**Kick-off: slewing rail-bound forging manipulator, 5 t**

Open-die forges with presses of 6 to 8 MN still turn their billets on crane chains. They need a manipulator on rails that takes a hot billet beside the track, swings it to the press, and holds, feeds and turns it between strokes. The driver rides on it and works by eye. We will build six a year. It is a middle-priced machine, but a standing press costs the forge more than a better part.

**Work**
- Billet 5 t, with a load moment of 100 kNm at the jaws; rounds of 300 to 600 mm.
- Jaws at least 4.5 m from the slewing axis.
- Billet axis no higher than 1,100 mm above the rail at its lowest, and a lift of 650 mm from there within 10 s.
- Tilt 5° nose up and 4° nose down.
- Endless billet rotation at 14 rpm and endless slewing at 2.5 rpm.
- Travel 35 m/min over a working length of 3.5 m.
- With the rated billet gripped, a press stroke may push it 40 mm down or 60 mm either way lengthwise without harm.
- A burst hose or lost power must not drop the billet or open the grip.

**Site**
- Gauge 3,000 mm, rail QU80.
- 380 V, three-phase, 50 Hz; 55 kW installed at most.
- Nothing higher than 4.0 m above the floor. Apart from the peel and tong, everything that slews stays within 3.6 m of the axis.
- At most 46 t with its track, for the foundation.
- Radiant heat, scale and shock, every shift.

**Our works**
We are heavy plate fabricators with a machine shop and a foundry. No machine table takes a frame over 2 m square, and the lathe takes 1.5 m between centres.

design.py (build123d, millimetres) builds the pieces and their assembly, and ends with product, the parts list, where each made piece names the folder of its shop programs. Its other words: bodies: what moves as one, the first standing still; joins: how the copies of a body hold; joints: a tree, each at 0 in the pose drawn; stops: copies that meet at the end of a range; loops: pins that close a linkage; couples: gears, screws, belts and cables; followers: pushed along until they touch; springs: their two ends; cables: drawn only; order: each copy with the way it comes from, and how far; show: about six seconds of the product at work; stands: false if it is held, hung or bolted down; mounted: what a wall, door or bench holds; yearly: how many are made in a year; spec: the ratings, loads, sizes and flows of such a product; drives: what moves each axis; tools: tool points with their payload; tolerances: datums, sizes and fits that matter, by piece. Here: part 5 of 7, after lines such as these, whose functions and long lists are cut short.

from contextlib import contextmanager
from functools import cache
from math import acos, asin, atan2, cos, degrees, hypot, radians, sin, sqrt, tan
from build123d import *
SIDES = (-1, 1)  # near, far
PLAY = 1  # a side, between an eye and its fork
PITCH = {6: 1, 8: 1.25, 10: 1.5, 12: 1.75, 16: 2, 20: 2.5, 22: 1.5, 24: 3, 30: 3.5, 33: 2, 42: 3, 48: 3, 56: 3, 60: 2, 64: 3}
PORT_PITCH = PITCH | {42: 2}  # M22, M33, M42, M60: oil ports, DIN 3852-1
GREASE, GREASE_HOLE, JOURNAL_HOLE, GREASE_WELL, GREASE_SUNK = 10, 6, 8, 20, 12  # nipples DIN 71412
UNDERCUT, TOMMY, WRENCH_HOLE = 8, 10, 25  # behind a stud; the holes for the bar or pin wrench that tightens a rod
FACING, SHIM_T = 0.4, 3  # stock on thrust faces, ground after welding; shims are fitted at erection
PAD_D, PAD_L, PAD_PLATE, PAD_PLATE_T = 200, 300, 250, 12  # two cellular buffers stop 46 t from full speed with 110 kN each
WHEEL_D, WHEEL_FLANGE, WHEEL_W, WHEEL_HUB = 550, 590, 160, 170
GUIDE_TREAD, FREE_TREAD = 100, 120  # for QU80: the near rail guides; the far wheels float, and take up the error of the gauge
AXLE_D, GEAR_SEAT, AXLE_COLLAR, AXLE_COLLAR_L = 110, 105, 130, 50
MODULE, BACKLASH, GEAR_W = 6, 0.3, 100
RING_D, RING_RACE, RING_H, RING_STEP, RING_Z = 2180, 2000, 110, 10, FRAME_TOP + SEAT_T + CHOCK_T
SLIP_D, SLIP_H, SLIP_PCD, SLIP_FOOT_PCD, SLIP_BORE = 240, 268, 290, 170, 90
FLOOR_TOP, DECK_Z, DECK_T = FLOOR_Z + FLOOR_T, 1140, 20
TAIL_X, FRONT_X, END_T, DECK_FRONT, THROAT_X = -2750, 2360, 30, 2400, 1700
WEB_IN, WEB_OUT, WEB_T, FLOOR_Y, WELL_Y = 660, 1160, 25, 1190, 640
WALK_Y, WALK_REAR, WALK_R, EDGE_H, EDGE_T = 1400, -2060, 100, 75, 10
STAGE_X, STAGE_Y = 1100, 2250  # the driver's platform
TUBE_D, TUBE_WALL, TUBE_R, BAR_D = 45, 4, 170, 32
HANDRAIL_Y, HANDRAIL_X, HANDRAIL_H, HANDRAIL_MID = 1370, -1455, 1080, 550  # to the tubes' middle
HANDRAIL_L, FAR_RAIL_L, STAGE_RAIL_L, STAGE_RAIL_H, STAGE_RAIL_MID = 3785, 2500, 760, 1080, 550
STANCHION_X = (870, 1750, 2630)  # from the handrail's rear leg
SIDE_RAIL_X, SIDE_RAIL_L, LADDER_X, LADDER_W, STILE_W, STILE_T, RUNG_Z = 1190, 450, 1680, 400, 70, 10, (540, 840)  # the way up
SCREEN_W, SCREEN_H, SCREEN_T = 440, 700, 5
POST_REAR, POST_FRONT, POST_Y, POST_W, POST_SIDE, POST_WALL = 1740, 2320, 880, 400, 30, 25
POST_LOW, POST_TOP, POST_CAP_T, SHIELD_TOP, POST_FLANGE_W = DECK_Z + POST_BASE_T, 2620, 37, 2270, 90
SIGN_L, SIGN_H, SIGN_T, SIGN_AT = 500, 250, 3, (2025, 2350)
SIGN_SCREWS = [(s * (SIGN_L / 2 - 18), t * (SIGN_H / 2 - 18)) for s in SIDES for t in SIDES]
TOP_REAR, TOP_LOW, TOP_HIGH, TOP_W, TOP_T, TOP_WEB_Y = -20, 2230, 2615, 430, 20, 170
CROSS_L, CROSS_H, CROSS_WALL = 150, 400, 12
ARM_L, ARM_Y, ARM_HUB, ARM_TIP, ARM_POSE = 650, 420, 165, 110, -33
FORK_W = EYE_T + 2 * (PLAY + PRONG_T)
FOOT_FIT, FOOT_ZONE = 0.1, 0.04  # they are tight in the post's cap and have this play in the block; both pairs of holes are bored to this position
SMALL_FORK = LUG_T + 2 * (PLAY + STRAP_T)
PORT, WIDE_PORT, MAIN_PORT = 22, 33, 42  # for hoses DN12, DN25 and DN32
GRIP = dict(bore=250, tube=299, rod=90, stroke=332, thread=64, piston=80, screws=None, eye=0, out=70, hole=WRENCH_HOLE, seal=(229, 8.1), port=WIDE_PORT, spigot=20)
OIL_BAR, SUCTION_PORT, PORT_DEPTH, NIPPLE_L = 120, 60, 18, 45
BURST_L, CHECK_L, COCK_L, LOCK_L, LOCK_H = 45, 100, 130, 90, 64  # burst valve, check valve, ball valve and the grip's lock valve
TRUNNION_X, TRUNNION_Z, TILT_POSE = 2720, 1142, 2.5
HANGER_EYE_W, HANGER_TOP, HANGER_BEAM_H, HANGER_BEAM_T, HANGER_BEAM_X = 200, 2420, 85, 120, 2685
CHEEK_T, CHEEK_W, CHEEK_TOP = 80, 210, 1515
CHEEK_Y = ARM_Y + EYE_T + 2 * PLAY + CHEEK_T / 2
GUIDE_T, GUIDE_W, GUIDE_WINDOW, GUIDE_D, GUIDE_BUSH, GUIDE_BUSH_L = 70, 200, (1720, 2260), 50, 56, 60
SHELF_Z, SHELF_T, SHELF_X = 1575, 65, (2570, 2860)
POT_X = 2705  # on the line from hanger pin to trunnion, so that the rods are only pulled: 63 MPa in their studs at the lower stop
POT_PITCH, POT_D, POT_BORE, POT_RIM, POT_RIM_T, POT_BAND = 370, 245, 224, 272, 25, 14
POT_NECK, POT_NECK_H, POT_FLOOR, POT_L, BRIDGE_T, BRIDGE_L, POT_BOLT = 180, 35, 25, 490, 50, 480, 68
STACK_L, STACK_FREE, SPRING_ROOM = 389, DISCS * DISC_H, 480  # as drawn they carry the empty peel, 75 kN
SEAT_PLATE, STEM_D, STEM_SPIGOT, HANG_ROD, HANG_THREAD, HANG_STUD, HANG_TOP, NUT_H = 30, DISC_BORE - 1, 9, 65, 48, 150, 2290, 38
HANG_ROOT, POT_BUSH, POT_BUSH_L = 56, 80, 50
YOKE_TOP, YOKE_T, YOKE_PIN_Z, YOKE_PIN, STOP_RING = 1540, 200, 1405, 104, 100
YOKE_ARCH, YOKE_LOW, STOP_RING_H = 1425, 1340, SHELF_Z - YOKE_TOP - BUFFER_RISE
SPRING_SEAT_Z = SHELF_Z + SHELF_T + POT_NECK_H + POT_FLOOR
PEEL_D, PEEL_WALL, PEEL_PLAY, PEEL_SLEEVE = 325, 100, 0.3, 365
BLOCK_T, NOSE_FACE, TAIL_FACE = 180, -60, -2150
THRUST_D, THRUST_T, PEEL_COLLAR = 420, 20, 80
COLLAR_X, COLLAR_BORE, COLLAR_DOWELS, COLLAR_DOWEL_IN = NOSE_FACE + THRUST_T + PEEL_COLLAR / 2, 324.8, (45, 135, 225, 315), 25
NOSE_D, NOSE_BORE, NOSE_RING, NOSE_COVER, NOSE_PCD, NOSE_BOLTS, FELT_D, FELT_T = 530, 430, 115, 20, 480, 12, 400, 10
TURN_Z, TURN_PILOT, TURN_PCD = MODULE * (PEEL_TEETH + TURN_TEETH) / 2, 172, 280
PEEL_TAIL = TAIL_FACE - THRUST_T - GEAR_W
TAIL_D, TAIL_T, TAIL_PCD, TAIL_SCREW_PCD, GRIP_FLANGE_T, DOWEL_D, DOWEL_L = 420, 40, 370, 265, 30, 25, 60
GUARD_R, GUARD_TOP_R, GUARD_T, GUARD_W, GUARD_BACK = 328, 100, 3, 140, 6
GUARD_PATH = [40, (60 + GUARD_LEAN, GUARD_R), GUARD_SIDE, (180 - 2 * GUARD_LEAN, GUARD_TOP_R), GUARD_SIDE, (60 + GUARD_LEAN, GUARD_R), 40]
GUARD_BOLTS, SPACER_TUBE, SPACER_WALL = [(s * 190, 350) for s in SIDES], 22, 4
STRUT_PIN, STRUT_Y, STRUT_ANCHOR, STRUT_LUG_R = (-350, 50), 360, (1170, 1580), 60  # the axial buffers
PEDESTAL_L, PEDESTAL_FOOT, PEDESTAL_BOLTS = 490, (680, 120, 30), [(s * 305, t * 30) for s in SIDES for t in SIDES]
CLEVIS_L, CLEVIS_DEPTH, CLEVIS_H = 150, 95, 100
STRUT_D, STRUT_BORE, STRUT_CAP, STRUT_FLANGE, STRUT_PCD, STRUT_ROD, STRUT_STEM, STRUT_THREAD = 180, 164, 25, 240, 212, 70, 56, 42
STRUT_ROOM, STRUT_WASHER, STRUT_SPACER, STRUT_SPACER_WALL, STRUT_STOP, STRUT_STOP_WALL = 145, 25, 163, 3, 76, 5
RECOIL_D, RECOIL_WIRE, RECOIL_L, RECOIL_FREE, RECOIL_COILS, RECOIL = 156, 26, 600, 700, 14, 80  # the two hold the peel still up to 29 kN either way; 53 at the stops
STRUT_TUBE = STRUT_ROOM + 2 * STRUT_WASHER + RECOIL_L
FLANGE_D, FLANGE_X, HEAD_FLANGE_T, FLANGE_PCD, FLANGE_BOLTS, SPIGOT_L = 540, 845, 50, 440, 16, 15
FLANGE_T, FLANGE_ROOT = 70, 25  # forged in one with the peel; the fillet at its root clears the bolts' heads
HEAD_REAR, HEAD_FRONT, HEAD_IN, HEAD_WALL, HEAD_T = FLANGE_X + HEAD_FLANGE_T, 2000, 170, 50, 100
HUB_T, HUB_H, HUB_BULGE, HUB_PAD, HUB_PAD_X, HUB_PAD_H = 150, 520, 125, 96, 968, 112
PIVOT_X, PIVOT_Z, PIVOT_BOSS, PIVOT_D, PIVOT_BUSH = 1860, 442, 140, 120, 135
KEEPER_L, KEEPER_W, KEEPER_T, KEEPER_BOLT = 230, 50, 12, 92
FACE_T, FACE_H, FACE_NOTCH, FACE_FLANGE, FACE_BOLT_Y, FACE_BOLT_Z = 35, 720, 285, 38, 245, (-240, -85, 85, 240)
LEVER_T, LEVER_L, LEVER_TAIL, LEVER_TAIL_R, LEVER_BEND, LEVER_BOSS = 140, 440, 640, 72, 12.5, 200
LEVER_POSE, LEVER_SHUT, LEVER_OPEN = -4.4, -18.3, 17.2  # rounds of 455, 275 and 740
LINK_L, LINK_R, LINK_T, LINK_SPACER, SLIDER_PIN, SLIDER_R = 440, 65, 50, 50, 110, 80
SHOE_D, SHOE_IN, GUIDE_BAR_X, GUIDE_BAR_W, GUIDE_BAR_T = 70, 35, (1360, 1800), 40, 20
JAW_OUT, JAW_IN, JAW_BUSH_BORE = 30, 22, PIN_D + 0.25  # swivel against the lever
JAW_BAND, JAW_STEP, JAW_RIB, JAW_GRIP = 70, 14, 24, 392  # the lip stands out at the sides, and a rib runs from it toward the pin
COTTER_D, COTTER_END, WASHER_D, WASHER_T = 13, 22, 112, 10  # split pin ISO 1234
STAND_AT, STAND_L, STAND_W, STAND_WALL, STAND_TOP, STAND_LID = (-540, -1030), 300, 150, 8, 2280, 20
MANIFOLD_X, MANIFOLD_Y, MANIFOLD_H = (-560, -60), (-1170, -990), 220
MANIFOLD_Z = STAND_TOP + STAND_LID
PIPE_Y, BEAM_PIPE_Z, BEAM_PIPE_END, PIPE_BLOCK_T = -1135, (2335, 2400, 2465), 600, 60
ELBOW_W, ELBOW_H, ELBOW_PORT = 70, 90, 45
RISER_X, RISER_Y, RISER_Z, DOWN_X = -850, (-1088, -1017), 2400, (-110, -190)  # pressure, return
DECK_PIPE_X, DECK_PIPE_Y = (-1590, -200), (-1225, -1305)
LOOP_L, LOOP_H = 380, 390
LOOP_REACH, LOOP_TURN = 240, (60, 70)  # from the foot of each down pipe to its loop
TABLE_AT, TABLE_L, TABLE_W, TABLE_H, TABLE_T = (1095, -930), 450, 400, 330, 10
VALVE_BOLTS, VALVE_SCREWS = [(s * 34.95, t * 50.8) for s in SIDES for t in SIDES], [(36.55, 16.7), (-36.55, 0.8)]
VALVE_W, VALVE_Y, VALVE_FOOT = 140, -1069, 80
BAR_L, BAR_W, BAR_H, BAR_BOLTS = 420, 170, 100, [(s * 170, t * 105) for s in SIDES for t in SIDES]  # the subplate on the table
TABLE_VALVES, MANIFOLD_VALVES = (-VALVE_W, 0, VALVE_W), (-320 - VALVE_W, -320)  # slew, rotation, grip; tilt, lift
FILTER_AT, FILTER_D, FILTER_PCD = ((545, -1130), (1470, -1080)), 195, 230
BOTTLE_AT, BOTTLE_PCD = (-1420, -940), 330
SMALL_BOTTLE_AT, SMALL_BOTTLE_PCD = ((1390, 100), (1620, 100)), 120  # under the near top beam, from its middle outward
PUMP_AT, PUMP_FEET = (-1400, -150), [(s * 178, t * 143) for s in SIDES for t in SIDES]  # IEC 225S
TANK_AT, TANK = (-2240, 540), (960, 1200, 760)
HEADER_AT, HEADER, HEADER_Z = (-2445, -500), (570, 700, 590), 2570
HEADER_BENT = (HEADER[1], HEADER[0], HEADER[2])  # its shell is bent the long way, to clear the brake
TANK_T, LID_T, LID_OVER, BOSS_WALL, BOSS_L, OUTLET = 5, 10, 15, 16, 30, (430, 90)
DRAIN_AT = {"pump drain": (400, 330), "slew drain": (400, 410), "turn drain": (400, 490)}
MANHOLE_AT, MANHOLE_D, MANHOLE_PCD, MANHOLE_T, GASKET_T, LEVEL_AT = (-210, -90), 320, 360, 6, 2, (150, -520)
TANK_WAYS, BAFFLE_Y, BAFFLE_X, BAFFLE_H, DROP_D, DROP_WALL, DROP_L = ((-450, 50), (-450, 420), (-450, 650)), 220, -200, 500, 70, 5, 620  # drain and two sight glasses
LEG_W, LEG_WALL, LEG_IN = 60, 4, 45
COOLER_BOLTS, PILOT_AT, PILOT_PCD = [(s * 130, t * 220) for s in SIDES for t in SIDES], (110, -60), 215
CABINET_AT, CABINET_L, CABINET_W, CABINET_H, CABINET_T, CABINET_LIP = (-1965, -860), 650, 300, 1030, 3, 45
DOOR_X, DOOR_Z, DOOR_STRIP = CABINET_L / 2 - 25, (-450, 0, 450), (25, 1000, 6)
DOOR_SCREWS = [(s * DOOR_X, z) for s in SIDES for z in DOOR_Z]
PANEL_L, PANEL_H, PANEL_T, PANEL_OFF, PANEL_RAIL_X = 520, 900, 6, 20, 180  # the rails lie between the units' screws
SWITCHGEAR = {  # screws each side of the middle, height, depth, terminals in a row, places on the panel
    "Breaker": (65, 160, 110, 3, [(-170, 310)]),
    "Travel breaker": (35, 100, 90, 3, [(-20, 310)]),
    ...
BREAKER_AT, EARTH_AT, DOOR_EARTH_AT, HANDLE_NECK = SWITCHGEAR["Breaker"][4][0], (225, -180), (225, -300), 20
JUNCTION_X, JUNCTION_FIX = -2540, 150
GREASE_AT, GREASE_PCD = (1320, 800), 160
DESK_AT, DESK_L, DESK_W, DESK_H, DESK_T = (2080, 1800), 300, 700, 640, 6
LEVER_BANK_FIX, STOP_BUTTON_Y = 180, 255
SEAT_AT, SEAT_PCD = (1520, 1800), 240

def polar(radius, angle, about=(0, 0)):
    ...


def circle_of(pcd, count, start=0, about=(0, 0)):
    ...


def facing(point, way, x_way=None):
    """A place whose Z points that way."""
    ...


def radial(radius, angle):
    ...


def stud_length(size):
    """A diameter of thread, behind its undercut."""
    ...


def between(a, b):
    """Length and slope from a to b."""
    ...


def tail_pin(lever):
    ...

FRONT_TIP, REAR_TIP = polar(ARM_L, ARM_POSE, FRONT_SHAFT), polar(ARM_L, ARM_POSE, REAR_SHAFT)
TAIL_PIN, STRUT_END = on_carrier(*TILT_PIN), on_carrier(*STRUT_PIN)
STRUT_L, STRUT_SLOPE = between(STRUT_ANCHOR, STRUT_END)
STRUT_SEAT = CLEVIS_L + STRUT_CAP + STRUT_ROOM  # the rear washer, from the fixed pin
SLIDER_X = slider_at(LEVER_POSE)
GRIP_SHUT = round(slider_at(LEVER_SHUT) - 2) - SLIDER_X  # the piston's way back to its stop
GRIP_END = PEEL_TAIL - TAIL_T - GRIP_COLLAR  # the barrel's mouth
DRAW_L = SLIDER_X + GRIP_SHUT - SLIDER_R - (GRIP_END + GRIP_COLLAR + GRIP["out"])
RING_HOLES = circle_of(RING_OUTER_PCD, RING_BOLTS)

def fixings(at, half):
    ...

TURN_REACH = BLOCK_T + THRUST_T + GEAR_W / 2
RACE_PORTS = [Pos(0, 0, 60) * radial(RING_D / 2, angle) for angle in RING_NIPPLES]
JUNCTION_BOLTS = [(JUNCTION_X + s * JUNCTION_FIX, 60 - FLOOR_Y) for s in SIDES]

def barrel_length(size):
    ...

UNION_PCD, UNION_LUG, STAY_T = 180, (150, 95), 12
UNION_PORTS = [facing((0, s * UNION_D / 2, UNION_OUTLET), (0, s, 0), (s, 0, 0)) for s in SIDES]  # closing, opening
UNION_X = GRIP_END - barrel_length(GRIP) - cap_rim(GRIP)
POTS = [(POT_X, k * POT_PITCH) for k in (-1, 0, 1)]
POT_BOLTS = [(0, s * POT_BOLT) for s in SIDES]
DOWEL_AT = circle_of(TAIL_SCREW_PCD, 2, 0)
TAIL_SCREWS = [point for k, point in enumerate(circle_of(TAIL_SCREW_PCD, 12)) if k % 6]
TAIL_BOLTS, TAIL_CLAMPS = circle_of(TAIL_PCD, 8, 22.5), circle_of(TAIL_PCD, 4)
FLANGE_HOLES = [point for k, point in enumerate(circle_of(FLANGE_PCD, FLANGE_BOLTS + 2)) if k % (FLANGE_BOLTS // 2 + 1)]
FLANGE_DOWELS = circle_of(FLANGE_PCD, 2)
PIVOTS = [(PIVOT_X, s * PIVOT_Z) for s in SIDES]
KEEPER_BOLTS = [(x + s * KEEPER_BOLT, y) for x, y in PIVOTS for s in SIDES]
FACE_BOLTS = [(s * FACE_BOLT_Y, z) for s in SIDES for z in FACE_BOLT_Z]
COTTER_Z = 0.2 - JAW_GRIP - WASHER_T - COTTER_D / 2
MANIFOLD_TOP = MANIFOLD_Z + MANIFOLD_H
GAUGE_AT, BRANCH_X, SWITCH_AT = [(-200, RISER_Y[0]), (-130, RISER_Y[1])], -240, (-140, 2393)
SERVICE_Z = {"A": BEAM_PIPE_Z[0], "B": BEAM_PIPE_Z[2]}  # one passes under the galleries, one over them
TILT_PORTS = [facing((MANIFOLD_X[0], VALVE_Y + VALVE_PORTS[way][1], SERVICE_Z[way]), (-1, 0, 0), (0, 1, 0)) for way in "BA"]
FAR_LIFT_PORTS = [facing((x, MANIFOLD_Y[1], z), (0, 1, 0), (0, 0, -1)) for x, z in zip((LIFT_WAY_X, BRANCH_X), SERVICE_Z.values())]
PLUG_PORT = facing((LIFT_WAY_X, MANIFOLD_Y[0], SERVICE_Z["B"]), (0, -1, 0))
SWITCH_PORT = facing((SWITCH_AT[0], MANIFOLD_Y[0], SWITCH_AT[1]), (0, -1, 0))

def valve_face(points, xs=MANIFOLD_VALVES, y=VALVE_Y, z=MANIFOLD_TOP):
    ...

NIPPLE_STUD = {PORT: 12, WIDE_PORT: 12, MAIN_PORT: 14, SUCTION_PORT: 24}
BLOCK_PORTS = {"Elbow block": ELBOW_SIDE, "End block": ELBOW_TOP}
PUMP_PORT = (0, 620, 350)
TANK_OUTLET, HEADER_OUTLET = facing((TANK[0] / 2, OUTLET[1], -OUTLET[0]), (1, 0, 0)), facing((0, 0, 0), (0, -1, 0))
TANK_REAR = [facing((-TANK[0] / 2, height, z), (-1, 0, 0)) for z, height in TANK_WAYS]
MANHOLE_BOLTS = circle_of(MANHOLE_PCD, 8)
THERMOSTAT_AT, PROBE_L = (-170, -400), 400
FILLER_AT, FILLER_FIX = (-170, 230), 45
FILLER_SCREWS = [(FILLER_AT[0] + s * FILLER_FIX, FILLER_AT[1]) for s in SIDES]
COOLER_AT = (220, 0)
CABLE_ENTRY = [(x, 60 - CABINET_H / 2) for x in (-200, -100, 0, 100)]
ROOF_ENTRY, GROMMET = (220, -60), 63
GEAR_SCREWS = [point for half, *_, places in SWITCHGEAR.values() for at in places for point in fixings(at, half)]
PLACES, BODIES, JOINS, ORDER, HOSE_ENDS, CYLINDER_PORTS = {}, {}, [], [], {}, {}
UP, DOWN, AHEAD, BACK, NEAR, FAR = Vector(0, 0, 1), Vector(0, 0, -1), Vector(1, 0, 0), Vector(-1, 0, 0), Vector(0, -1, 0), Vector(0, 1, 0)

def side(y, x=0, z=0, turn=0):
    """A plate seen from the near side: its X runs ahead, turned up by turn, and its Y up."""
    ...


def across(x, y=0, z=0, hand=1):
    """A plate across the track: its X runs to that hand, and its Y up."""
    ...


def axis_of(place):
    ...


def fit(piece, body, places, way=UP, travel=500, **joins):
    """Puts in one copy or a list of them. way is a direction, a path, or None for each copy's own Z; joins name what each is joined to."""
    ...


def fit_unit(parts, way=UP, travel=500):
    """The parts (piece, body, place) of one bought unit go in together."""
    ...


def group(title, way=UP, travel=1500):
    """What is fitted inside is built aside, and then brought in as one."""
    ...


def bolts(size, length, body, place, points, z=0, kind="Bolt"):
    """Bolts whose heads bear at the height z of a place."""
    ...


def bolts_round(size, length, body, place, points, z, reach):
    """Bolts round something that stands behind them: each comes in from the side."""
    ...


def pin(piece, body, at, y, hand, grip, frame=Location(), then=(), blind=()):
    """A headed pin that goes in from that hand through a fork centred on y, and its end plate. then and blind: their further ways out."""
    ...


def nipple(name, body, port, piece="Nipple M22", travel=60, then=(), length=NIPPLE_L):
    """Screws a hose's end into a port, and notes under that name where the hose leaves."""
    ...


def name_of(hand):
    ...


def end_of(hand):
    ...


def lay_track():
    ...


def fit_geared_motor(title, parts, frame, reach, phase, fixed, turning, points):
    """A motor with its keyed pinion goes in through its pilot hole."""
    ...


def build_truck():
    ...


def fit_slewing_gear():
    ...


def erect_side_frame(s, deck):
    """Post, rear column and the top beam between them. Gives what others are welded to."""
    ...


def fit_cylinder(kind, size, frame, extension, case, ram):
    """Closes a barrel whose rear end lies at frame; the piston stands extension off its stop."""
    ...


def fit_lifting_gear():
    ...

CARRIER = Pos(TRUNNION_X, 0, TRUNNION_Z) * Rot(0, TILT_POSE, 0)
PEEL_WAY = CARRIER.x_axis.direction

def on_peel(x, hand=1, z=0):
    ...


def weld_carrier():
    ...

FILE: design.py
def build_carrier():
    with group("carrier frame"):
        weld_carrier()
    with group("peel", PEEL_WAY, 2400):
        peel = fit("Peel", "peel", on_peel(0))
        fit("Nose cover", "carrier", on_peel(NOSE_FACE + NOSE_RING + NOSE_COVER / 2), -PEEL_WAY, 2500)
        fit("Felt ring", "carrier", on_peel(NOSE_FACE + NOSE_RING - FELT_T / 2), -PEEL_WAY, 2500, glue="Nose cover-1")
        collar = fit("Peel collar", "peel", on_peel(COLLAR_X), -PEEL_WAY, 2500, press=peel)
        fit("Dowel", "peel", [on_peel(COLLAR_X) * radial(PEEL_D / 2 - COLLAR_DOWEL_IN, angle) for angle in COLLAR_DOWELS], None, 100, press=[collar, peel])
        fit("Nose ring", "carrier", on_peel(NOSE_FACE + NOSE_RING / 2), -PEEL_WAY, 2500)
        fit("Thrust ring", "carrier", on_peel(NOSE_FACE + THRUST_T / 2), -PEEL_WAY, 2500)
    bolts_round(16, 160, "carrier", on_peel(NOSE_FACE), circle_of(NOSE_PCD, NOSE_BOLTS, 15), NOSE_RING + NOSE_COVER, 400)
    fit("Thrust ring", "carrier", on_peel(TAIL_FACE - THRUST_T / 2), -PEEL_WAY)
    fit("Peel gear", "peel", on_peel(PEEL_TAIL + GEAR_W / 2), -PEEL_WAY)
    end = on_peel(PEEL_TAIL, -1)
    fit("Dowel", "peel", [end * Pos(x, y, -DOWEL_L / 2) for x, y in DOWEL_AT], None, 60, press=peel)
    fit("Peel shim", "peel", on_peel(PEEL_TAIL + SHIM_T / 2), -PEEL_WAY)
    fit("Tail flange", "peel", on_peel(PEEL_TAIL - TAIL_T / 2), -PEEL_WAY)
    bolts(20, 50, "peel", end, TAIL_SCREWS, TAIL_T - 21, "Screw")
    fit_geared_motor("rotation drive", ("Turn motor", "Turn motor shaft", "Turn pinion"), on_peel(TAIL_FACE + BLOCK_T, -1, TURN_Z), TURN_REACH, 0,
                     "carrier", "turn pinion", circle_of(TURN_PCD, 5, 126))
    frame = on_peel(GRIP_END - barrel_length(GRIP))
    with group("grip cylinder", -PEEL_WAY, DRAW_L + 300):
        tube = fit("Grip barrel", "peel", frame)
        fit("Grip cap", "peel", frame, -PEEL_WAY, 100, weld=tube)
        fit("Grip flange", "peel", on_peel(PEEL_TAIL - TAIL_T - GRIP_FLANGE_T / 2), PEEL_WAY, 100, weld=tube)
        fit_cylinder("Grip", GRIP, frame, -GRIP_SHUT, "peel", "draw rod")
        fit("Draw rod", "draw rod", on_peel(SLIDER_X - SLIDER_R - DRAW_L), PEEL_WAY, 200)  # tightened on the bench, with a pin wrench in each rod
    bolts(20, 100, "peel", end, TAIL_BOLTS, TAIL_T + GRIP_FLANGE_T)
    union = on_peel(UNION_X, -1)
    fit_unit([("Union stem", "peel", union), ("Union housing", "carrier", union)], -PEEL_WAY)
    bolts(10, 30, "peel", union, circle_of(UNION_PCD, 4, 45), 15)
    guard = on_peel(TAIL_FACE - GUARD_W / 2)
    with group("gear guard", -PEEL_WAY, 1000):
        back = fit("Guard plate", "carrier", on_peel(TAIL_FACE - GUARD_W - GUARD_BACK / 2))
        fit("Guard band", "carrier", guard * Rot(0, 0, 30) * Pos(-GUARD_PATH[0], -GUARD_R - GUARD_T), PEEL_WAY, weld=back)
        fit("Guard spacer", "carrier", [guard * Pos(*point) for point in GUARD_BOLTS], PEEL_WAY, weld=back)
        fit("Union stay", "carrier", CARRIER * side(0), -PEEL_WAY, weld=back)
    bolts(12, 170, "carrier", on_peel(TAIL_FACE, -1), GUARD_BOLTS, GUARD_W + GUARD_BACK)
    bolts(10, 30, "carrier", CARRIER * facing((UNION_X - UNION_LUG[0], 0, UNION_LUG[1]), (0, 1, 0)), [(0, 0)], STAY_T / 2)
    for name, outlet in zip(("union closing", "union opening"), UNION_PORTS):
        nipple(name, "peel", union * outlet, "Hose elbow", 30, [NEAR * 150, BACK * 500])


def build_hanger():
    shelf_top = SHELF_Z + SHELF_T
    shelf = fit("Pot shelf", "hanger", Pos(0, 0, SHELF_Z + SHELF_T / 2))
    frames = fit("Guide frame", "hanger", [side(s * CHEEK_Y, TRUNNION_X) for s in SIDES], weld=shelf)
    beam = fit("Hanger beam", "hanger", across(HANGER_BEAM_X), weld=frames)
    eyes = fit("Hanger eye", "hanger", [side(s * ARM_Y, *FRONT_TIP) for s in SIDES], weld=beam)
    fit("Pot bridge", "hanger", Pos(POT_X, 0, shelf_top + BRIDGE_T / 2), AHEAD, weld=shelf)
    for s, eye, frame in zip(SIDES, eyes, frames):
        fit("Eye bush", "hanger", side(s * ARM_Y, *FRONT_TIP), Vector(0, s, 0), 100, press=eye)
        for z, way in ((GUIDE_WINDOW[0] - GUIDE_BUSH_L / 2, DOWN), (GUIDE_WINDOW[1] + GUIDE_BUSH_L / 2, UP)):
            fit("Guide bush", "hanger", Pos(TRUNNION_X, s * CHEEK_Y, z), way, 200, press=frame)
    seats = [Pos(x, y, SPRING_SEAT_Z + (0 if y else BRIDGE_T)) for x, y in POTS]
    for k, seat in enumerate(seats):
        with group(f"pot {k + 1}", AHEAD, 400):
            foot = fit("Pot foot", "hanger", seat * Pos(0, 0, -POT_NECK_H - POT_FLOOR))
            shell = fit("Pot shell", "hanger", seat * Pos(0, 0, POT_L / 2), weld=foot)
            fit("Pot band", "hanger", seat * Pos(0, 0, POT_L / 2), weld=shell)
            fit("Pot rim", "hanger", seat * Pos(0, 0, POT_L + POT_RIM_T / 2), weld=shell)
            fit("Pot bush", "hanger", seat * Pos(0, 0, POT_BUSH_L / 2 - POT_NECK_H - POT_FLOOR), DOWN, 100, press=foot)
            fit("Stop tube", "hanger", seat, UP, 600, press=foot)
            fit("Buffer spring", "hanger", seat, UP, 600)
            fit("Spring seat", "yoke", seat * Pos(0, 0, SPRING_ROOM))
        bolts(16, 90 if POTS[k][1] else 140, "hanger", Pos(*POTS[k], SHELF_Z) * Rot(180, 0, 0), POT_BOLTS)
    with group("yoke", DOWN, 1000):
        beam = fit("Yoke beam", "yoke", across(TRUNNION_X))
        for s in SIDES:
            cheek = fit("Yoke cheek", "yoke", side(s * CHEEK_Y, TRUNNION_X), Vector(0, s, 0), weld=beam)
            fit("Yoke pin", "yoke", facing((TRUNNION_X, s * (CHEEK_Y + CHEEK_T / 2), YOKE_PIN_Z), (0, s, 0)), None, 200, press=[cheek, beam])
        fit("Guide rod", "yoke", [Pos(TRUNNION_X, s * CHEEK_Y, CHEEK_TOP) for s in SIDES])
        for x, y in POTS:
            fit("Buffer rod" if y else "Middle rod", "yoke", Pos(x, y, YOKE_TOP))
        fit("Stop ring", "yoke", [Pos(x, y, YOKE_TOP + STOP_RING_H / 2) for x, y in POTS], UP, 900, weld=beam)
    for seat in seats:
        for k in range(2):  # nut and lock nut
            nut = seat * Pos(0, 0, SPRING_ROOM + SEAT_PLATE + k * NUT_H)
            fit("Nut M48", "yoke", nut, [UP * (HANG_TOP + 3 - SPRING_SEAT_Z - SPRING_ROOM - SEAT_PLATE - k * NUT_H), AHEAD * 200])


def fit_strut(s):
    case, ram, y = f"{name_of(s)} strut tube", f"{name_of(s)} strut rod", s * STRUT_Y
    base = Pos(STRUT_ANCHOR[0], y, FLOOR_TOP + PEDESTAL_FOOT[2] / 2)
    with group(f"{name_of(s)} pedestal", UP, 900):
        foot = fit("Pedestal foot", "deck", base)
        pedestal = fit("Pedestal", "deck", side(y), weld=foot)
        fit("Small bush", "deck", side(y, *STRUT_ANCHOR), Vector(0, s, 0), 100, press=pedestal)
    bolts(20, 60, "deck", base, PEDESTAL_BOLTS, PEDESTAL_FOOT[2] / 2)
    line = Pos(STRUT_ANCHOR[0], y, STRUT_ANCHOR[1]) * Rot(0, -STRUT_SLOPE, 0)
    way, at = line.x_axis.direction, lambda distance: line * across(distance)
    floor, washers = CLEVIS_L + STRUT_CAP, [f"{name_of(s)} {end_of(e)} washer" for e in SIDES]
    mouth, spring = floor + STRUT_TUBE, STRUT_SEAT + STRUT_WASHER
    with group(f"{name_of(s)} strut", [UP * 400, BACK * 560, UP * 2000]):
        end = fit("Strut end", case, at(floor - STRUT_CAP / 2))
        fit("Strut spacer", case, at(floor + STRUT_ROOM / 2), way, weld=end)
        tube = fit("Strut tube", case, at(floor + STRUT_TUBE / 2), way, weld=end)
        fit("Clevis", case, line, -way, weld=end)
        fit("Strut flange", case, at(mouth - STRUT_CAP / 2), way, weld=tube)
        with group(ram, way, 900):
            fit("Strut rod", ram, at(STRUT_SEAT))
            fit("Strut washer", washers[1], at(mouth - STRUT_WASHER / 2), -way, 800)
            fit("Recoil spring", washers[1], at(spring), -way, 800)
            with group(washers[0], -way, 800):
                washer = fit("Strut washer", washers[0], at(spring - STRUT_WASHER / 2))
                fit("Strut stop", washers[0], at(spring + (RECOIL_L - RECOIL) / 2), way, weld=washer)
            fit("Nut M48", ram, at(STRUT_SEAT - NUT_H), -way, 100)
        fit("Strut cover", case, at(mouth + STRUT_CAP / 2), way)
        bolts(12, 50, case, at(mouth), circle_of(STRUT_PCD, 6), STRUT_CAP)
        fit("Clevis", ram, line * Pos(STRUT_L, 0) * Rot(0, 0, 180), way)
    pin("Rod pin", case, STRUT_ANCHOR, y, s, SMALL_FORK)
    pin("Rod pin", ram, STRUT_END, y, s, SMALL_FORK)


HALVES = {"upper": CARRIER, "lower": CARRIER * Rot(180, 0, 0)}
JAW_PIN, LEVER_TAIL_PIN = polar(LEVER_L, LEVER_POSE, (PIVOT_X, PIVOT_Z)), tail_pin(LEVER_POSE)
JAW_POSE = {"upper": -LEVER_POSE, "lower": JAW_OUT}


def build_tong():
    flange = fit("Head flange", "peel", on_peel(FLANGE_X + HEAD_FLANGE_T / 2))
    hub = fit("Head hub", "peel", on_peel(HEAD_REAR + HUB_T / 2), PEEL_WAY, weld=flange)
    cheeks = [half * side(-HEAD_IN) for half in HALVES.values()]
    for s, place in zip(SIDES, cheeks):
        with group(f"{name_of(s)} cheek", axis_of(place), 400):
            cheek = fit("Tong cheek", "peel", place, weld=[flange, hub])
            fit("Guide bar", "peel", [place * Pos(0, t * (SHOE_D + GUIDE_BAR_W + 0.6) / 2, -GUIDE_BAR_T / 2) for t in SIDES], -axis_of(place), weld=cheek)
    fit("Draw bush", "peel", on_peel(HEAD_REAR + HUB_T / 2), -PEEL_WAY, 300, press=hub)
    with group("toggle", PEEL_WAY, 1000):
        slider = fit("Slider", "draw rod", CARRIER * side(0, SLIDER_X))
        fit("Slider shoe", "draw rod", [half * side(-LEVER_T / 2, SLIDER_X) for half in HALVES.values()], None, 100, press=slider)
        for which, half in HALVES.items():
            lever, links, start = f"{which} lever", f"{which} links", (SLIDER_X, SLIDER_PIN)
            fit("Link bush", "draw rod", half * side(0, *start), None, 200, press=slider)
            line = half * side(0, *start, between(start, LEVER_TAIL_PIN)[1])
            with group(links, half.z_axis.direction, 400):
                spacer = fit("Link spacer", links, line * Pos(LINK_L / 2, 0))
                for t in SIDES:
                    fit("Toggle link", links, line * Pos(0, 0, t * ((LEVER_T + LINK_T) / 2 + PLAY)), axis_of(line) * t, weld=spacer)
            pin("Link pin", links, start, 0, -1, LEVER_T + 2 * (PLAY + LINK_T), half)
            with group(lever, half.z_axis.direction, 400):
                casting = fit("Jaw lever", lever, half * side(0, PIVOT_X, PIVOT_Z, LEVER_POSE))
                fit("Pivot bush", lever, [half * facing((PIVOT_X, t * (HEAD_IN - PLAY - LEVER_T / 2), PIVOT_Z), (0, t, 0)) for t in SIDES], None, 200, press=casting)
                for bush, at in (("Link bush", LEVER_TAIL_PIN), ("Jaw bush", JAW_PIN)):
                    fit(bush, lever, half * side(0, *at), None, 200, press=casting)
            pin("Link pin", links, LEVER_TAIL_PIN, 0, -1, LEVER_T + 2 * (PLAY + LINK_T), half)
    for half in HALVES.values():
        fit("Pivot pin", "peel", half * side(0, PIVOT_X, PIVOT_Z), None, 600)
    for place in cheeks:
        fit("Keeper plate", "peel", [place * Pos(*at, HEAD_T + KEEPER_T / 2) for at in PIVOTS], None, 100)
        bolts(16, 35, "peel", place, KEEPER_BOLTS, HEAD_T + KEEPER_T)


def fit_tong():
    fit("Dowel", "peel", [on_peel(FLANGE_X) * Pos(x, y, -DOWEL_L / 2) for x, y in FLANGE_DOWELS], None, 60, press="Peel-1")
    with group("tong", PEEL_WAY, 1000):
        build_tong()
    bolts_round(24, 110, "peel", on_peel(FLANGE_X, -1), FLANGE_HOLES, FLANGE_T, 150)
    fit("Bolt M48x240", "draw rod", on_peel(SLIDER_X + SLIDER_R), None, 900)
    fit("Face plate", "peel", on_peel(HEAD_FRONT + FACE_T / 2), PEEL_WAY, 700)
    bolts(20, 90, "peel", on_peel(HEAD_FRONT), FACE_BOLTS, FACE_T)
    for which, half in HALVES.items():
        place = half * side(0, *JAW_PIN, LEVER_POSE + JAW_POSE[which])
        head = place * Rot(180, 0, 0) * Pos(0, 0, JAW_GRIP / 2)
        fit("Jaw", f"{which} jaw", place, place.x_axis.direction, 600)
        fit("Jaw pin", f"{which} jaw", head, None, 500)
        fit("Jaw washer", f"{which} jaw", head * Pos(0, 0, -JAW_GRIP - WASHER_T / 2), -axis_of(head), 100)
        fit("Split pin", f"{which} jaw", head * Pos(0, 0, COTTER_Z), head.x_axis.direction, 150)


def fit_tank(name, size, at, z, outlet, rest, turn=0):
    """Gives the places of its shell, its outlet and its lid's top."""
    place, lid = Pos(*at, z) * Rot(0, 0, turn) * side(0), Pos(*at, z + size[2] + LID_T)
    with group(name.lower()):
        shell = fit(f"{name} shell", "deck", place, weld=rest)
        ends = [fit(f"{name} end", "deck", place * Pos(0, 0, s * (size[1] - TANK_T) / 2), axis_of(place) * s, weld=shell) for s in SIDES]
        fit(f"{name} boss", "deck", place * outlet * Pos(0, 0, BOSS_L / 2), None, weld=shell)
        if name == "Tank":
            fit("Header boss", "deck", [place * way * Pos(0, 0, BOSS_L / 2) for way in TANK_REAR], None, weld=shell)
            fit("Tank baffle", "deck", place * Pos(0, 0, -BAFFLE_Y), UP, size[2], weld=shell)
            with group("tank lid", UP, size[2]):
                top = fit("Tank lid", "deck", lid * Pos(0, 0, -LID_T / 2), weld=[shell, *ends])
                fit("Drop pipe", "deck", lid * Pos(*COOLER_AT, -LID_T - DROP_L / 2), DOWN, weld=top)
        else:
            fit(f"{name} lid", "deck", lid * Pos(0, 0, -LID_T / 2), weld=[shell, *ends])
    fit("Filler cap", "deck", lid * Pos(*FILLER_AT))
    bolts(6, 12, "deck", lid, FILLER_SCREWS, 4, "Screw")
    return place, place * outlet * Pos(0, 0, BOSS_L), lid


def fit_main_tank(rest):
    shell, outlet, lid = fit_tank("Tank", TANK, TANK_AT, DECK_Z, TANK_OUTLET, rest)
    nipple("Tank", "deck", facing(outlet.position, AHEAD, FAR), "Ball valve", length=COCK_L)
    for piece, way in zip(("Drain plug", "Sight glass", "Sight glass"), TANK_REAR):
        fit(piece, "deck", shell * way * Pos(0, 0, BOSS_L), None, 60)
    for name, at in DRAIN_AT.items():
        nipple(name, "deck", lid * Pos(*at))
    fit("Oil cooler", "deck", lid * Pos(*COOLER_AT))
    bolts(10, 16, "deck", lid * Pos(*COOLER_AT), COOLER_BOLTS, 6)
    fit("Thermostat", "deck", lid * Pos(*THERMOSTAT_AT))
    fit("Level switch", "deck", lid * Pos(*LEVEL_AT))
    manhole = lid * Pos(*MANHOLE_AT)
    fit("Manhole gasket", "deck", manhole * Pos(0, 0, GASKET_T / 2))
    fit("Manhole cover", "deck", manhole * Pos(0, 0, GASKET_T + MANHOLE_T / 2))
    bolts(10, 20, "deck", manhole, MANHOLE_BOLTS, GASKET_T + MANHOLE_T)


def weld_pipes(near, tail, web):
    outward, free = NEAR, {}

    def corner(x, y, turn, piece="Corner block"):
        return fit(piece, "deck", Pos(x, y, DECK_Z) * Rot(0, 0, turn), UP, 120, weld=near)

    def elbow(name, x, y, turn, piece="Elbow block"):
        free[name] = Pos(x, y, DECK_Z) * Rot(0, 0, turn) * BLOCK_PORTS[piece]
        return corner(x, y, turn, piece)

    stand = fit("Valve stand", "deck", Pos(*STAND_AT, (DECK_Z + STAND_TOP) / 2), outward, weld=near)
    lid = fit("Stand lid", "deck", Pos(0, 0, STAND_TOP + STAND_LID / 2), outward, weld=stand)
    manifold = fit("Manifold", "deck", Location(), outward, weld=lid)
    pipe_block = fit("Pipe block", "deck", across(BEAM_PIPE_END + PIPE_BLOCK_T / 2), outward, weld=web)
    fit("Beam pipe", "deck", [across((MANIFOLD_X[1] + BEAM_PIPE_END) / 2, PIPE_Y, z) for z in BEAM_PIPE_Z], outward, weld=[manifold, pipe_block])
    for line, down, y, turn in zip(("return", "pressure"), DOWN_X[::-1], RISER_Y[::-1], LOOP_TURN[::-1]):
        (loop_x, loop_y), middle = polar(LOOP_REACH, turn, (down, y)), polar(LOOP_REACH / 2, turn, (down, y))
        rear, foot = corner(loop_x, loop_y, turn + 180), corner(down, y, turn)
        fit("Link pipe", "deck", facing((*middle, DECK_Z + ELBOW_PORT), (*polar(1, turn), 0)), UP, 200, weld=[rear, foot])
        fit("Loop pipe", "deck", side(loop_y, loop_x, DECK_Z + ELBOW_H), UP, 500, weld=[rear, elbow(f"{line} loop", loop_x + LOOP_L, loop_y, 0)])
        fit("Riser pipe", "deck", side(y, RISER_X, DECK_Z + ELBOW_H), outward, weld=[elbow(f"{line} riser", RISER_X, y, 180), manifold])
        fit("Down pipe", "deck", Pos(down, y, (DECK_Z + ELBOW_H + MANIFOLD_Z) / 2), outward, weld=[foot, manifold])
    for line, y in zip(("pressure", "return"), DECK_PIPE_Y):
        ends = [elbow(f"{line} main {end_of(e)}", x, y, 90 + 90 * e, "End block") for e, x in zip(SIDES, DECK_PIPE_X)]
        fit("Deck pipe", "deck", across(sum(DECK_PIPE_X) / 2, y, DECK_Z + ELBOW_PORT), UP, 200, weld=ends)
    fit("Valve table", "deck", facing((*TABLE_AT, DECK_Z + TABLE_H), AHEAD, (0, -1, 0)), outward, weld=near)
    legs = fit("Header leg", "deck", [Pos(HEADER_AT[0] + e * (HEADER[0] / 2 - LEG_IN), HEADER_AT[1] + s * (HEADER[1] / 2 - LEG_IN), (DECK_Z + HEADER_Z) / 2)
                                      for e in SIDES for s in SIDES])
    JOINS.extend([leg, (near, tail)[k % 2], "weld"] for k, leg in enumerate(legs))
    return free, legs


SUBPLATE = Pos(*TABLE_AT, DECK_Z + TABLE_H)
VALVES = [Pos(x, VALVE_Y, MANIFOLD_TOP) for x in MANIFOLD_VALVES] + [SUBPLATE * Pos(x, 0, BAR_H) for x in TABLE_VALVES]


def fit_oil_supply(near, far, tail, web):
    deck, outward = Pos(0, 0, DECK_Z), Vector(0, -1, 0)
    elbows, legs = weld_pipes(near, tail, web)
    fit_main_tank([far, tail])
    _, outlet, lid = fit_tank("Header", HEADER_BENT, HEADER_AT, HEADER_Z, HEADER_OUTLET, legs, 90)
    nipple("Header", "deck", outlet, "Nipple M33")
    fit("Pilot pump", "deck", lid * Pos(*PILOT_AT))
    bolts(10, 25, "deck", lid * Pos(*PILOT_AT), circle_of(PILOT_PCD, 4, 45), 12)
    for name, port in elbows.items():
        nipple(name, "deck", port, "Nipple M42", 20, [UP * 150, AHEAD * 150, NEAR * 900] if "loop" in name else [])
    for k in range(2):
        nipple(f"tilt {k}", "deck", TILT_PORTS[k], "Hose tee")
        nipple(f"far lift {k}", "deck", FAR_LIFT_PORTS[k], "Hose elbow")
    for k, z in enumerate(BEAM_PIPE_Z):
        nipple(f"beam pipe {k}", "deck", across(BEAM_PIPE_END + PIPE_BLOCK_T, PIPE_Y, z), "Nipple M33" if z in SERVICE_Z.values() else "Nipple M22")
    fit("Port plug", "deck", PLUG_PORT, None, 60)
    for case, ports in CYLINDER_PORTS.items():  # each port that holds a load has its valve, so that no burst hose lets it fall
        if case == "peel":
            nipple("grip barrel 0", case, ports[0] * Rot(0, 0, 90), "Hose elbow", 30)
            fit("Lock valve", case, ports[1], None, 30)
        else:
            travel, then = (220, []) if "lift" in case else (30, [BACK * 300, UP * 2500])
            for k, port in enumerate(ports):
                piece, length = ("Burst valve", BURST_L) if "tilt" in case else ("Nipple M33", NIPPLE_L) if k else ("Lift burst valve", BURST_L)
                nipple(f"{case} {k}", case, port, piece, travel, then, length)
    fit("Subplate", "deck", SUBPLATE, UP, 200)
    fit("Bolt M10x25", "deck", [SUBPLATE * Pos(x, y, 15) for x, y in BAR_BOLTS], [UP * 250, NEAR * 600])
    for place in VALVES:
        fit("Valve", "deck", place, UP, 200)
        for piece, points in (("Screw M10x100", VALVE_BOLTS), ("Screw M6x90", VALVE_SCREWS)):
            fit(piece, "deck", [place * Pos(x, y, VALVE_FOOT) for x, y in points], [UP * 250, NEAR * 600])
    fit("Gauge", "deck", [Pos(x, y, MANIFOLD_TOP) for x, y in GAUGE_AT], UP, 200)
    fit("Pressure switch", "deck", SWITCH_PORT, None)
    for piece, at in zip(("Pressure filter", "Return filter"), FILTER_AT):
        fit(piece, "deck", deck * Pos(*at), [UP * 120, outward * 500])
        fit("Bolt M12x30", "deck", [deck * Pos(*point, 15) for point in circle_of(FILTER_PCD, 4, 45, at)], [UP * 500, outward * 500])
    for x, y in SMALL_BOTTLE_AT:
        hook = Pos(x, -POST_Y - y, TOP_LOW) * Rot(180, 0, 0)
        fit("Grip accumulator", "deck", hook, outward)
        bolts(10, 30, "deck", hook, fixings((0, 0), SMALL_BOTTLE_PCD / 2), 10)
    fit("Accumulator", "deck", deck * Pos(*BOTTLE_AT))
    bolts(16, 35, "deck", deck * Pos(*BOTTLE_AT), circle_of(BOTTLE_PCD, 4, 45), 15)
    fit("Pump set", "deck", deck * Pos(*PUMP_AT))
    bolts(16, 45, "deck", deck * Pos(*PUMP_AT), PUMP_FEET, 25)
    nipple("pump", "deck", deck * Pos(*PUMP_AT) * Pos(*PUMP_PORT), "Check valve", length=CHECK_L)
    fit("Grease pump", "deck", deck * Pos(*GREASE_AT), Vector(0, 1, 0))
    bolts(12, 30, "deck", deck * Pos(*GREASE_AT), circle_of(GREASE_PCD, 4, 45), 12)


PANEL = side(CABINET_AT[1] - CABINET_T - PANEL_OFF - PANEL_T, CABINET_AT[0], DECK_Z + CABINET_H / 2)
ROOF_WAY = Pos(CABINET_AT[0] + ROOF_ENTRY[0], CABINET_AT[1] - CABINET_W / 2 + ROOF_ENTRY[1], DECK_Z + CABINET_H + CABINET_T / 2)
BACK_WAYS = [facing((CABINET_AT[0] - x, CABINET_AT[1] - CABINET_T / 2, DECK_Z + CABINET_H / 2 + z), (0, 1, 0)) for x, z in CABLE_ENTRY]

def fit_switchgear(near, far):
    (x, y), z, outward = CABINET_AT, DECK_Z + CABINET_H / 2, Vector(0, -1, 0)
    door = side(y - CABINET_W - CABINET_T, x, z)
    with group("cabinet", UP, 300):
        shell = fit("Cabinet shell", "deck", Pos(x, y, z) * Rot(0, 0, 180), weld=near)
        fit("Door strip", "deck", [door * Pos(s * DOOR_X, 0, -2 * CABINET_T - DOOR_STRIP[2] / 2) for s in SIDES], UP, CABINET_H, weld=shell)
        rails = fit("Panel rail", "deck", [Pos(x + e * PANEL_RAIL_X, y - CABINET_T - PANEL_OFF / 2, z) for e in SIDES], outward, weld=shell)
        fit("Switch panel", "deck", PANEL * Pos(0, 0, -PANEL_T / 2), outward, weld=rails)
        fit("Cabinet roof", "deck", Pos(x, y - CABINET_W / 2, DECK_Z + CABINET_H + CABINET_T / 2), weld=shell)
    fit("Grommet", "deck", [ROOF_WAY, *BACK_WAYS], None, 30)
    for piece, (*_, points) in SWITCHGEAR.items():
        fit(piece, "deck", [PANEL * Pos(*point) for point in points], outward)
    bolts(6, 10, "deck", PANEL, GEAR_SCREWS, 4, "Screw")
    bolts(6, 10, "deck", PANEL, [EARTH_AT], 0, "Screw")
    with group("door", outward, 25):
        fit("Cabinet door", "deck", door * Pos(0, 0, -CABINET_T / 2))
        fit("Door handle", "deck", door * Pos(*BREAKER_AT), None, 60)
        bolts(6, 12, "deck", door, [DOOR_EARTH_AT], 0, "Screw")
        for nut, at in (("Ring nut", BREAKER_AT), ("Nut M6", DOOR_EARTH_AT)):
            fit(nut, "deck", door * Pos(*at, -CABINET_T) * Rot(180, 0, 0), None, 60)
    bolts(6, 12, "deck", door, DOOR_SCREWS, 0, "Screw")
    fit("Junction box", "deck", Pos(JUNCTION_X, -FLOOR_Y, DECK_Z))
    bolts(12, 30, "deck", Location(), JUNCTION_BOLTS, DECK_Z + 10)
    fit("Desk", "deck", facing((*DESK_AT, DECK_Z + DESK_H), AHEAD, (0, -1, 0)), weld=far)
    top = Pos(*DESK_AT, DECK_Z + DESK_H) * Rot(0, 0, -90)
    fit("Lever bank", "deck", top)
    bolts(6, 12, "deck", top, fixings((0, 0), LEVER_BANK_FIX), 5, "Screw")
    for piece, at in zip(("Start button", "Stop button"), fixings((0, 0), STOP_BUTTON_Y)):
        fit(piece, "deck", top * Pos(*at))
        fit("Ring nut", "deck", top * Pos(*at, -DESK_T - 6), DOWN, 60)
    fit("Driver seat", "deck", Pos(*SEAT_AT, DECK_Z))
    bolts(12, 30, "deck", Pos(*SEAT_AT, DECK_Z), circle_of(SEAT_PCD, 4, 45), 12)
    sign = side(-POST_Y - POST_W / 2 - SIGN_T, *SIGN_AT)
    fit("Name plate", "deck", sign * Pos(0, 0, -SIGN_T / 2), outward)
    bolts(6, 12, "deck", sign, SIGN_SCREWS, 0, "Screw")


def fit_handrails(near, far):
    rails = [("Near", near, side(-HANDRAIL_Y, HANDRAIL_X, DECK_Z), HANDRAIL_L, HANDRAIL_MID, STANCHION_X),
             ("Far", far, side(HANDRAIL_Y, HANDRAIL_X, DECK_Z), FAR_RAIL_L, HANDRAIL_MID, STANCHION_X[:2]),
             *[("Platform", far, across(x, WALK_Y + 10, DECK_Z), STAGE_RAIL_L, STAGE_RAIL_MID, ()) for x in (FRONT_X, STAGE_X + 40)],
             ("Side", far, side(STAGE_Y - 35, SIDE_RAIL_X, DECK_Z), SIDE_RAIL_L, STAGE_RAIL_MID, ())]
    for k, (name, deck, place, length, middle, stanchions) in enumerate(rails):
        with group(f"railing {k + 1}", UP, 1000):
            rail = fit(f"{name} handrail" if stanchions else f"{name} rail", "deck", place, weld=deck)
            posts = fit("Stanchion", "deck", [place * Pos(x, 0) * Rot(-90, 0, 0) for x in stanchions], DOWN, weld=[rail, deck])
            fit(f"{name} knee bar", "deck", place * across(length / 2, middle), None, length + 100, weld=[rail, *posts])
    fit("Heat screen", "deck", across(FRONT_X + (TUBE_D + SCREEN_T) / 2 + 5, WALK_Y + 10, DECK_Z), AHEAD, weld=far)
    with group("ladder", FAR, 300):
        first = fit("Ladder stile", "deck", across(LADDER_X), weld="Platform edge-1")
        rungs = fit("Ladder rung", "deck", [across(LADDER_X + LADDER_W / 2, STAGE_Y + STILE_W / 2, z) for z in RUNG_Z], AHEAD, weld=first)
        fit("Ladder stile", "deck", across(LADDER_X + LADDER_W), AHEAD, weld=["Platform edge-1", *rungs])


def put_together():
    lay_track()
    with group("truck"):
        build_truck()
    near, far, tail = fit_slewing_gear()
    (near_post, near_web), (far_post, _) = erect_side_frame(-1, near), erect_side_frame(1, far)
    fit("Cross beam", "deck", side(0, POST_FRONT - CROSS_L / 2, POST_TOP - CROSS_H / 2), AHEAD, weld=[near_post, far_post])
    fit_lifting_gear()
    with group("carrier", [UP * 5, PEEL_WAY * 200, AHEAD * 3500]):
        build_carrier()
    for s in SIDES:
        pin("Arm pin", "carrier", TAIL_PIN, s * ARM_Y, -s, FORK_W, then=[BACK * 200, UP * 2000])
    with group("hanger", AHEAD, 2000):
        build_hanger()
    for s in SIDES:
        pin("Arm pin", "front rocker", FRONT_TIP, s * ARM_Y, s, FORK_W)
        pin("Arm pin", "yoke", (TRUNNION_X, TRUNNION_Z), s * (CHEEK_Y + CHEEK_T / 2 - FORK_W / 2), s, FORK_W)
        fit_strut(s)
    fit_tong()
    fit_oil_supply(near, far, tail, near_web)
    fit_switchgear(near, far)
    fit_handrails(near, far)


put_together()
ORDER[0] = {"put": ORDER[0]["put"]}

# Materials and finishes

GREEN, DUN, SOOT, OXIDE, RUST, GREY, DARK = "#7d8a66 paint", "#6b5f4f paint", "#4d463b paint", "#8a5533 paint", "#4f2a1e paint", "#a39f94 paint", "#3a3632 paint"
S355, S235, C45, ALLOY, BRONZE, CAST = "structural steel S355", "mild steel S235", "steel C45", "alloy steel 42CrMo4", "phosphor bronze", "cast steel"

MADE = [
    (S355, GREEN, "Outer web, Inner web, Beam sole, Beam top, Wheel hood, Beam diaphragm, Beam stiffener, Jack pad, Jack rib, Buffer plate, Buffer block, Hub cover, "
                  "Girder web, Reel web, Girder end, Girder foot, Frame web, Frame top, Seat ring, Deck ring, Deck floor, Deck web, Window web, Deck rib, Well wall, Tail wall, Near deck, Far deck, "
                  "Tail deck, Walkway gusset, Platform gusset, Post base, Post side, Sign side, Post back, Post flange, Post cap, Post gusset, Top beam sole, "
                  "Top beam web, Top beam face, Top beam flange, Top beam end, Top beam stiffener, Anchor lug, Cross beam, Lower column, Upper column, Column lid, Column tie, "
                  "Rear bearing, Rear bearing cap, Pedestal, Pedestal foot, Yoke cheek, Lift barrel, Lift cap, Lift eye, Tilt barrel, Tilt cap, Tilt eye"),
    (S235, GREEN, "Counterweight, Side weight, Gear pan, Near edge, Far edge, Platform edge, Near handrail, Far handrail, Platform rail, Near knee bar, Far knee bar, Platform knee bar, "
                  "Stanchion, Heat screen, Valve stand, Stand lid, Valve table, Tank shell, Tank end, Tank lid, Header shell, Header end, Header lid, "
                  "Tank boss, Header boss, Header leg, Desk, Side rail, Side knee bar, Ladder stile, Ladder rung, Hatch cover, Gear pit, Gear pit floor, Lug pit, Lug pit floor, "
                  "Switch pit floor, Manhole cover"),
    (S235, "steel", "Cover shim, Pillow shim, Peel shim, Tank baffle, Drop pipe"),
    (CAST, GREEN, "Pillow block, Pillow cap"),
    (S355, SOOT, "Sole plate, Rail clip, Stop sole, Track stop, Stop rib, Limit flag, Tie strap, Strap spacer, Hanger eye, Hanger beam, Guide frame, Pot shelf, Pot bridge, "
                 "Pot foot, Pot shell, Pot band, Pot rim, Stop ring, Yoke beam, Nose block, Tail block, Trunnion plate, Strut lug, Tail lug, "
                 "Carrier tube, Tail flange, Grip flange, Grip barrel, Grip cap, Clevis, Strut tube, Strut spacer, Strut end, Strut flange, Strut cover, Pin plate, "
                 "Small pin plate, Toggle link, Link spacer"),
    (S235, SOOT, "Guard plate, Guard band, Guard spacer, Union stay"),
    (ALLOY, SOOT, "Rocker arm, Tie crank, Front shaft, Rear shaft, Arm pin, Rod pin, Yoke pin"),
    (S355, DUN, "Peel collar, Head flange, Head hub, Guide bar, Keeper plate"),
    (CAST, DUN, "Tong cheek"),
    (ALLOY, DUN, "Peel, Jaw lever, Pivot pin"),
    (ALLOY, OXIDE, "Jaw, Jaw pin"),
    (S235, OXIDE, "Jaw washer"),
    (S355, RUST, "Heat shield, Front wall, Face plate, Nose ring, Nose cover"),
    (S355, DARK, "Manifold, Pipe block, Elbow block, End block, Corner block"),
    (S235, DARK, "Riser pipe, Down pipe, Link pipe, Loop pipe, Beam pipe, Name plate"),
    (S235, GREY, "Deck pipe, Cabinet shell, Cabinet roof, Cabinet door, Switch panel, Panel rail, Door strip"),
    (ALLOY, "blackened steel", "Axle, Wheel gear, Travel pinion, Peel gear, Turn pinion, Link pin, Buffer rod, Middle rod, Guide rod, Slider, Jaw bush, Stop tube"),
    (ALLOY, "steel", "Draw rod"),
    (C45, "blackened steel", "Rod eye"),
    (S355, "blackened steel", "Shaft collar, Strut rod, Strut washer, Strut stop"),
    (C45, "chrome", "Lift rod, Tilt rod, Grip rod"),
    ("ductile iron", "cast iron", "Lift piston, Tilt piston, Grip piston, Lift gland, Tilt gland, Grip gland, Spring seat"),
    (BRONZE, "bronze", "Rocker shell, Rear bush, Eye bush, Small bush, Pot bush, Guide bush, Peel sleeve, Thrust ring, Draw bush, Pivot bush, Link bush, Slider shoe"),
    ("spring steel", "blackened steel", "Recoil spring"),
    ("felt", "grey felt", "Felt ring"),
    ("rubber NBR", "black rubber", "Manhole gasket"),
]
PIECES = {name: {"folder": name.lower().replace(" ", "_"), "material": material, "finish": finish} for material, finish, names in MADE for name in names.split(", ")}


def thread(male, size, start, end, pitches=PITCH):
    return {"male": male, "d": size, "pitch": pitches[size], "from": list(start), "to": list(end)}


def stud(size, shoulder, way, length=None):
    return thread(True, size, (0, 0, shoulder + way * UNDERCUT), (0, 0, shoulder + way * (length or stud_length(size))))


def tapped_at(size, depth, place, pitches=PITCH):
    return thread(False, size, place.position, (place * Pos(0, 0, -depth)).position, pitches)


def dowelled_face(seat, bores):
    """Datums and limits of a face that seats, and of its two dowel holes."""
    return {"datums": [list(at) for at in (seat, *bores)], "features": [{"at": list(at), "size": "H7", "position": FOOT_ZONE} for at in bores]}


def bought(name, finish, kilograms=None, threads=None, material="steel"):
    return {"bought": name, "finish": finish, "material": material, **({"grams": kilograms * 1000} if kilograms else {}), **({"threads": threads} if threads else {})}


TRAVEL_UNIT = "helical gear brake motor 380 V 4 kW 960 rpm, reducer 10:1"
SLEW_UNIT = "axial piston motor 0.25 l/rev with spring brake, planetary reducer 32:1 and pinion m16 z18"
TURN_UNIT = "radial piston motor 2 l/rev 16 MPa with spring brake 3.8 kNm, lifted by its own oil"
RING_UNIT = "four-point ball slewing bearing 2180 x 1700 x 120, inner teeth m16 z108"
BEARING_UNIT, SLIP_UNIT, UNION_UNIT = "sealed spherical roller bearing BS2-2218-2RS 90x160x48", "slip ring 16 ways 380 V 160 A", "rotary union 2 ways DN25 25 MPa"
PIECES |= {
    "Rail": bought("crane rail QU80", "#6a5a4a paint"),
    **{name: bought(f"double-flanged crane wheel {WHEEL_D}, tread {tread}, bore {AXLE_D}", "dark steel") for name, tread in (("Guide wheel", GUIDE_TREAD), ("Free wheel", FREE_TREAD))},
    "Bearing inner ring": bought(BEARING_UNIT, "steel", 2.2),
    "Bearing outer ring": bought(BEARING_UNIT, "steel", 1.5),
    "Travel motor": bought(TRAVEL_UNIT, GREEN, 120),
    "Travel motor shaft": bought(TRAVEL_UNIT, "steel"),
    "Slewing inner ring": bought(RING_UNIT, "dark steel"),
    "Slewing outer ring": bought(RING_UNIT, DUN, threads=[thread(False, 24, (x, y, RING_H + RING_STEP), (x, y, RING_H + RING_STEP - 50)) for x, y in RING_HOLES]
                                 + [tapped_at(GREASE, 15, port) for port in RACE_PORTS]),
    **{name: bought("pourable epoxy chocking resin", "#b5651d plastic", material="epoxy resin") for name in ("Lower chock", "Upper chock")},
    "Slew drive": bought(SLEW_UNIT, GREEN, 230),
    "Slew pinion": bought(SLEW_UNIT, "dark steel", 60),
    "Slip ring core": bought(SLIP_UNIT, "steel", 12, [thread(False, 12, (x, y, 0), (x, y, 25)) for x, y in circle_of(SLIP_FOOT_PCD, 4, 45)]),
    "Slip ring housing": bought(SLIP_UNIT, DARK, 18),
    "Turn motor": bought(TURN_UNIT, GREEN, 160),
    "Turn motor shaft": bought(TURN_UNIT, "steel"),
    "Union stem": bought(UNION_UNIT, "steel", 18, [tapped_at(WIDE_PORT, PORT_DEPTH, outlet) for outlet in UNION_PORTS]),
    "Union housing": bought(UNION_UNIT, DARK, 11, [thread(False, 10, (STAY_T / 2, UNION_LUG[1], UNION_LUG[0]), (STAY_T / 2 + 20, UNION_LUG[1], UNION_LUG[0]))]),
    "Valve": bought("proportional directional valve ISO 4401-07 with amplifier, 24 V 30 W, on a plate with load-holding and cross-port relief valves", DARK, 16),
    "Subplate": bought("three-station subplate ISO 4401-07, galleries DN32, service ports DN25", DARK, 50,
                       [tapped_at(size, depth, place) for size, depth, points in ((10, 23, VALVE_BOLTS), (6, 13, VALVE_SCREWS))
                        for place in valve_face(points, TABLE_VALVES, 0, BAR_H)]),
    "Gauge": bought("pressure gauge 63, 25 MPa, with limit contact", GREY, 0.5, [thread(True, PORT, (0, 0, 0), (0, 0, -16))]),
    "Pressure filter": bought("pressure filter 250 l/min 20 MPa", "#6e4a40 paint", 45),
    "Return filter": bought("return filter 250 l/min", GREEN, 30),
    "Accumulator": bought("bladder accumulator 50 l 20 MPa with safety block: relief valve 14 MPa and dump valve 24 V 30 W, open without current", DARK, 130),
    "Grip accumulator": bought("piston accumulator 2 l 20 MPa", GREEN, 14),
    "Pump set": bought("motor 380 V 37 kW IEC 225S with pressure-compensated piston pump 170 l/min 12 MPa", GREEN, 380, [tapped_at(MAIN_PORT, PORT_DEPTH, Pos(*PUMP_PORT), PORT_PITCH)]),
    "Pilot pump": bought("immersion gear pump 380 V 0.75 kW 3 MPa with relief valve and level switch", DARK, 25),
    "Pressure switch": bought("pressure switch 25 MPa, 24 V", DARK, 0.3, [thread(True, PORT, (0, 0, 0), (0, 0, -14))]),
    "Thermostat": bought("oil temperature switch 65 C, 24 V, probe 400", DARK, 0.3, [thread(True, PORT, (0, 0, 0), (0, 0, -14))]),
    "Level switch": bought("oil level switch, 24 V, probe 400", DARK, 0.3, [thread(True, PORT, (0, 0, 0), (0, 0, -14))]),
    "Limit switch": bought("magnetic limit switch that senses steel at 20 mm, 24 V", DARK, 0.6),
    "Feed box": bought("floor terminal box 380 V 160 A with strain relief", DARK, 9),
    "Cable reel": bought("spring cable reel with slip ring 380 V 125 A, 8 m of 4 x 35 mm2", GREEN, 90),
    "Track buffer": bought(f"cellular polyurethane crane buffer {PAD_D} x {PAD_L} on a steel plate", "black plastic", 11, material="polyurethane"),
    "Grommet": bought("cable grommet 63", "black rubber", material="rubber NBR"),
    "Girder grommet": bought("cable grommet 100 for a wall of 20", "black rubber", material="rubber NBR"),
    **{name: bought(f"hydraulic {kind} M{size}x{PORT_PITCH[size]}, taper stud DIN 158", "zinc steel", threads=[thread(True, size, (0, 0, 0), (0, 0, -NIPPLE_STUD[size]), PORT_PITCH)])
       for name, kind, size in (*[(f"Nipple M{size}", "nipple", size) for size in (PORT, WIDE_PORT, MAIN_PORT)], ("Hose tee", "run tee", PORT), ("Hose elbow", "elbow", WIDE_PORT),
                                ("Burst valve", "hose burst valve", PORT), ("Lift burst valve", "hose burst valve 160 l/min", WIDE_PORT),
                                ("Lock valve", "pilot-operated check valve 200 l/min on a banjo bolt", WIDE_PORT),
                                ("Check valve", "check valve", MAIN_PORT), ("Ball valve", "suction ball valve", SUCTION_PORT), ("Port plug", "plug", WIDE_PORT),
                                ("Drain plug", "magnetic drain plug", WIDE_PORT), ("Sight glass", "oil sight glass", WIDE_PORT))},
    **{name: bought(kind, "zinc steel", threads=[thread(True, GREASE, (0, 0, 0), (0, 0, -10))])
       for name, kind in (("Grease nipple", "grease nipple DIN 71412 A M10x1.5"), ("Grease union", "grease line union M10x1.5"))},
    "Ring nut": bought("ring nut M22x1.5", "zinc steel", threads=[thread(False, 22, (0, 0, 0), (0, 0, 6))]),
    "Oil cooler": bought("oil-air cooler 10 kW with fan 380 V 0.25 kW", DARK, 25),
    "Grease pump": bought("grease pump 380 V 0.37 kW with two outlets, on its stand", "#b4bba5 paint", 60),
    "Filler cap": bought("tank filler and breather 56", "zinc steel", 0.4),
    **{name: bought(kind, finish, kilograms, material="bakelite") for name, kind, finish, kilograms in (
        ("Breaker", "moulded-case circuit breaker 3 poles 380 V 125 A with extension shaft", "black plastic", 2.5),
        ("Travel breaker", "circuit breaker 3 poles 380 V 50 A", "black plastic", 0.6),
        ("Contactor", "contactor 3 poles 380 V 115 A, 24 V coil, with holding contact", "grey plastic", 2),
        ("Pump starter", "contactor 3 poles 380 V 80 A with overload relay 63 to 80 A, 24 V coil", "grey plastic", 2.2),
        ("Motor starter", "motor starter 380 V: motor-protective circuit breaker 0.6 to 2.5 A and contactor, 24 V coil", "grey plastic", 0.6),
        ("Power strip", "terminal strip 20 ways 600 V 125 A", "black plastic", 1.5),
        ("Control strip", "terminal strip 48 ways 24 V 20 A with fuses", "grey plastic", 0.6))},
    "Inverter": bought("frequency inverter 380 V 18.5 kW with fan and braking resistor", DARK, 12),
    "Transformer": bought("control transformer 380 V to 24 V DC 400 W with rectifier and fuses", DARK, 9),
    "Door handle": bought("door-coupled rotary handle, lockable", "red plastic", 0.2, [thread(True, 22, (0, 0, 0), (0, 0, -HANDLE_NECK))], "PA6"),
    "Junction box": bought("terminal box 420 x 200 x 210 IP54 380 V 160 A", GREEN, 14),
    "Lever bank": bought("master controller, six proportional levers with spring return, 24 V", DARK, 9),
    "Stop button": bought("emergency stop button 22 mm, 24 V", "red plastic", 0.07, [thread(True, 22, (0, 0, 0), (0, 0, -20))], "PA6"),
    "Start button": bought("twin push button, on and off, 22 mm, 24 V", "green plastic", 0.07, [thread(True, 22, (0, 0, 0), (0, 0, -20))], "PA6"),
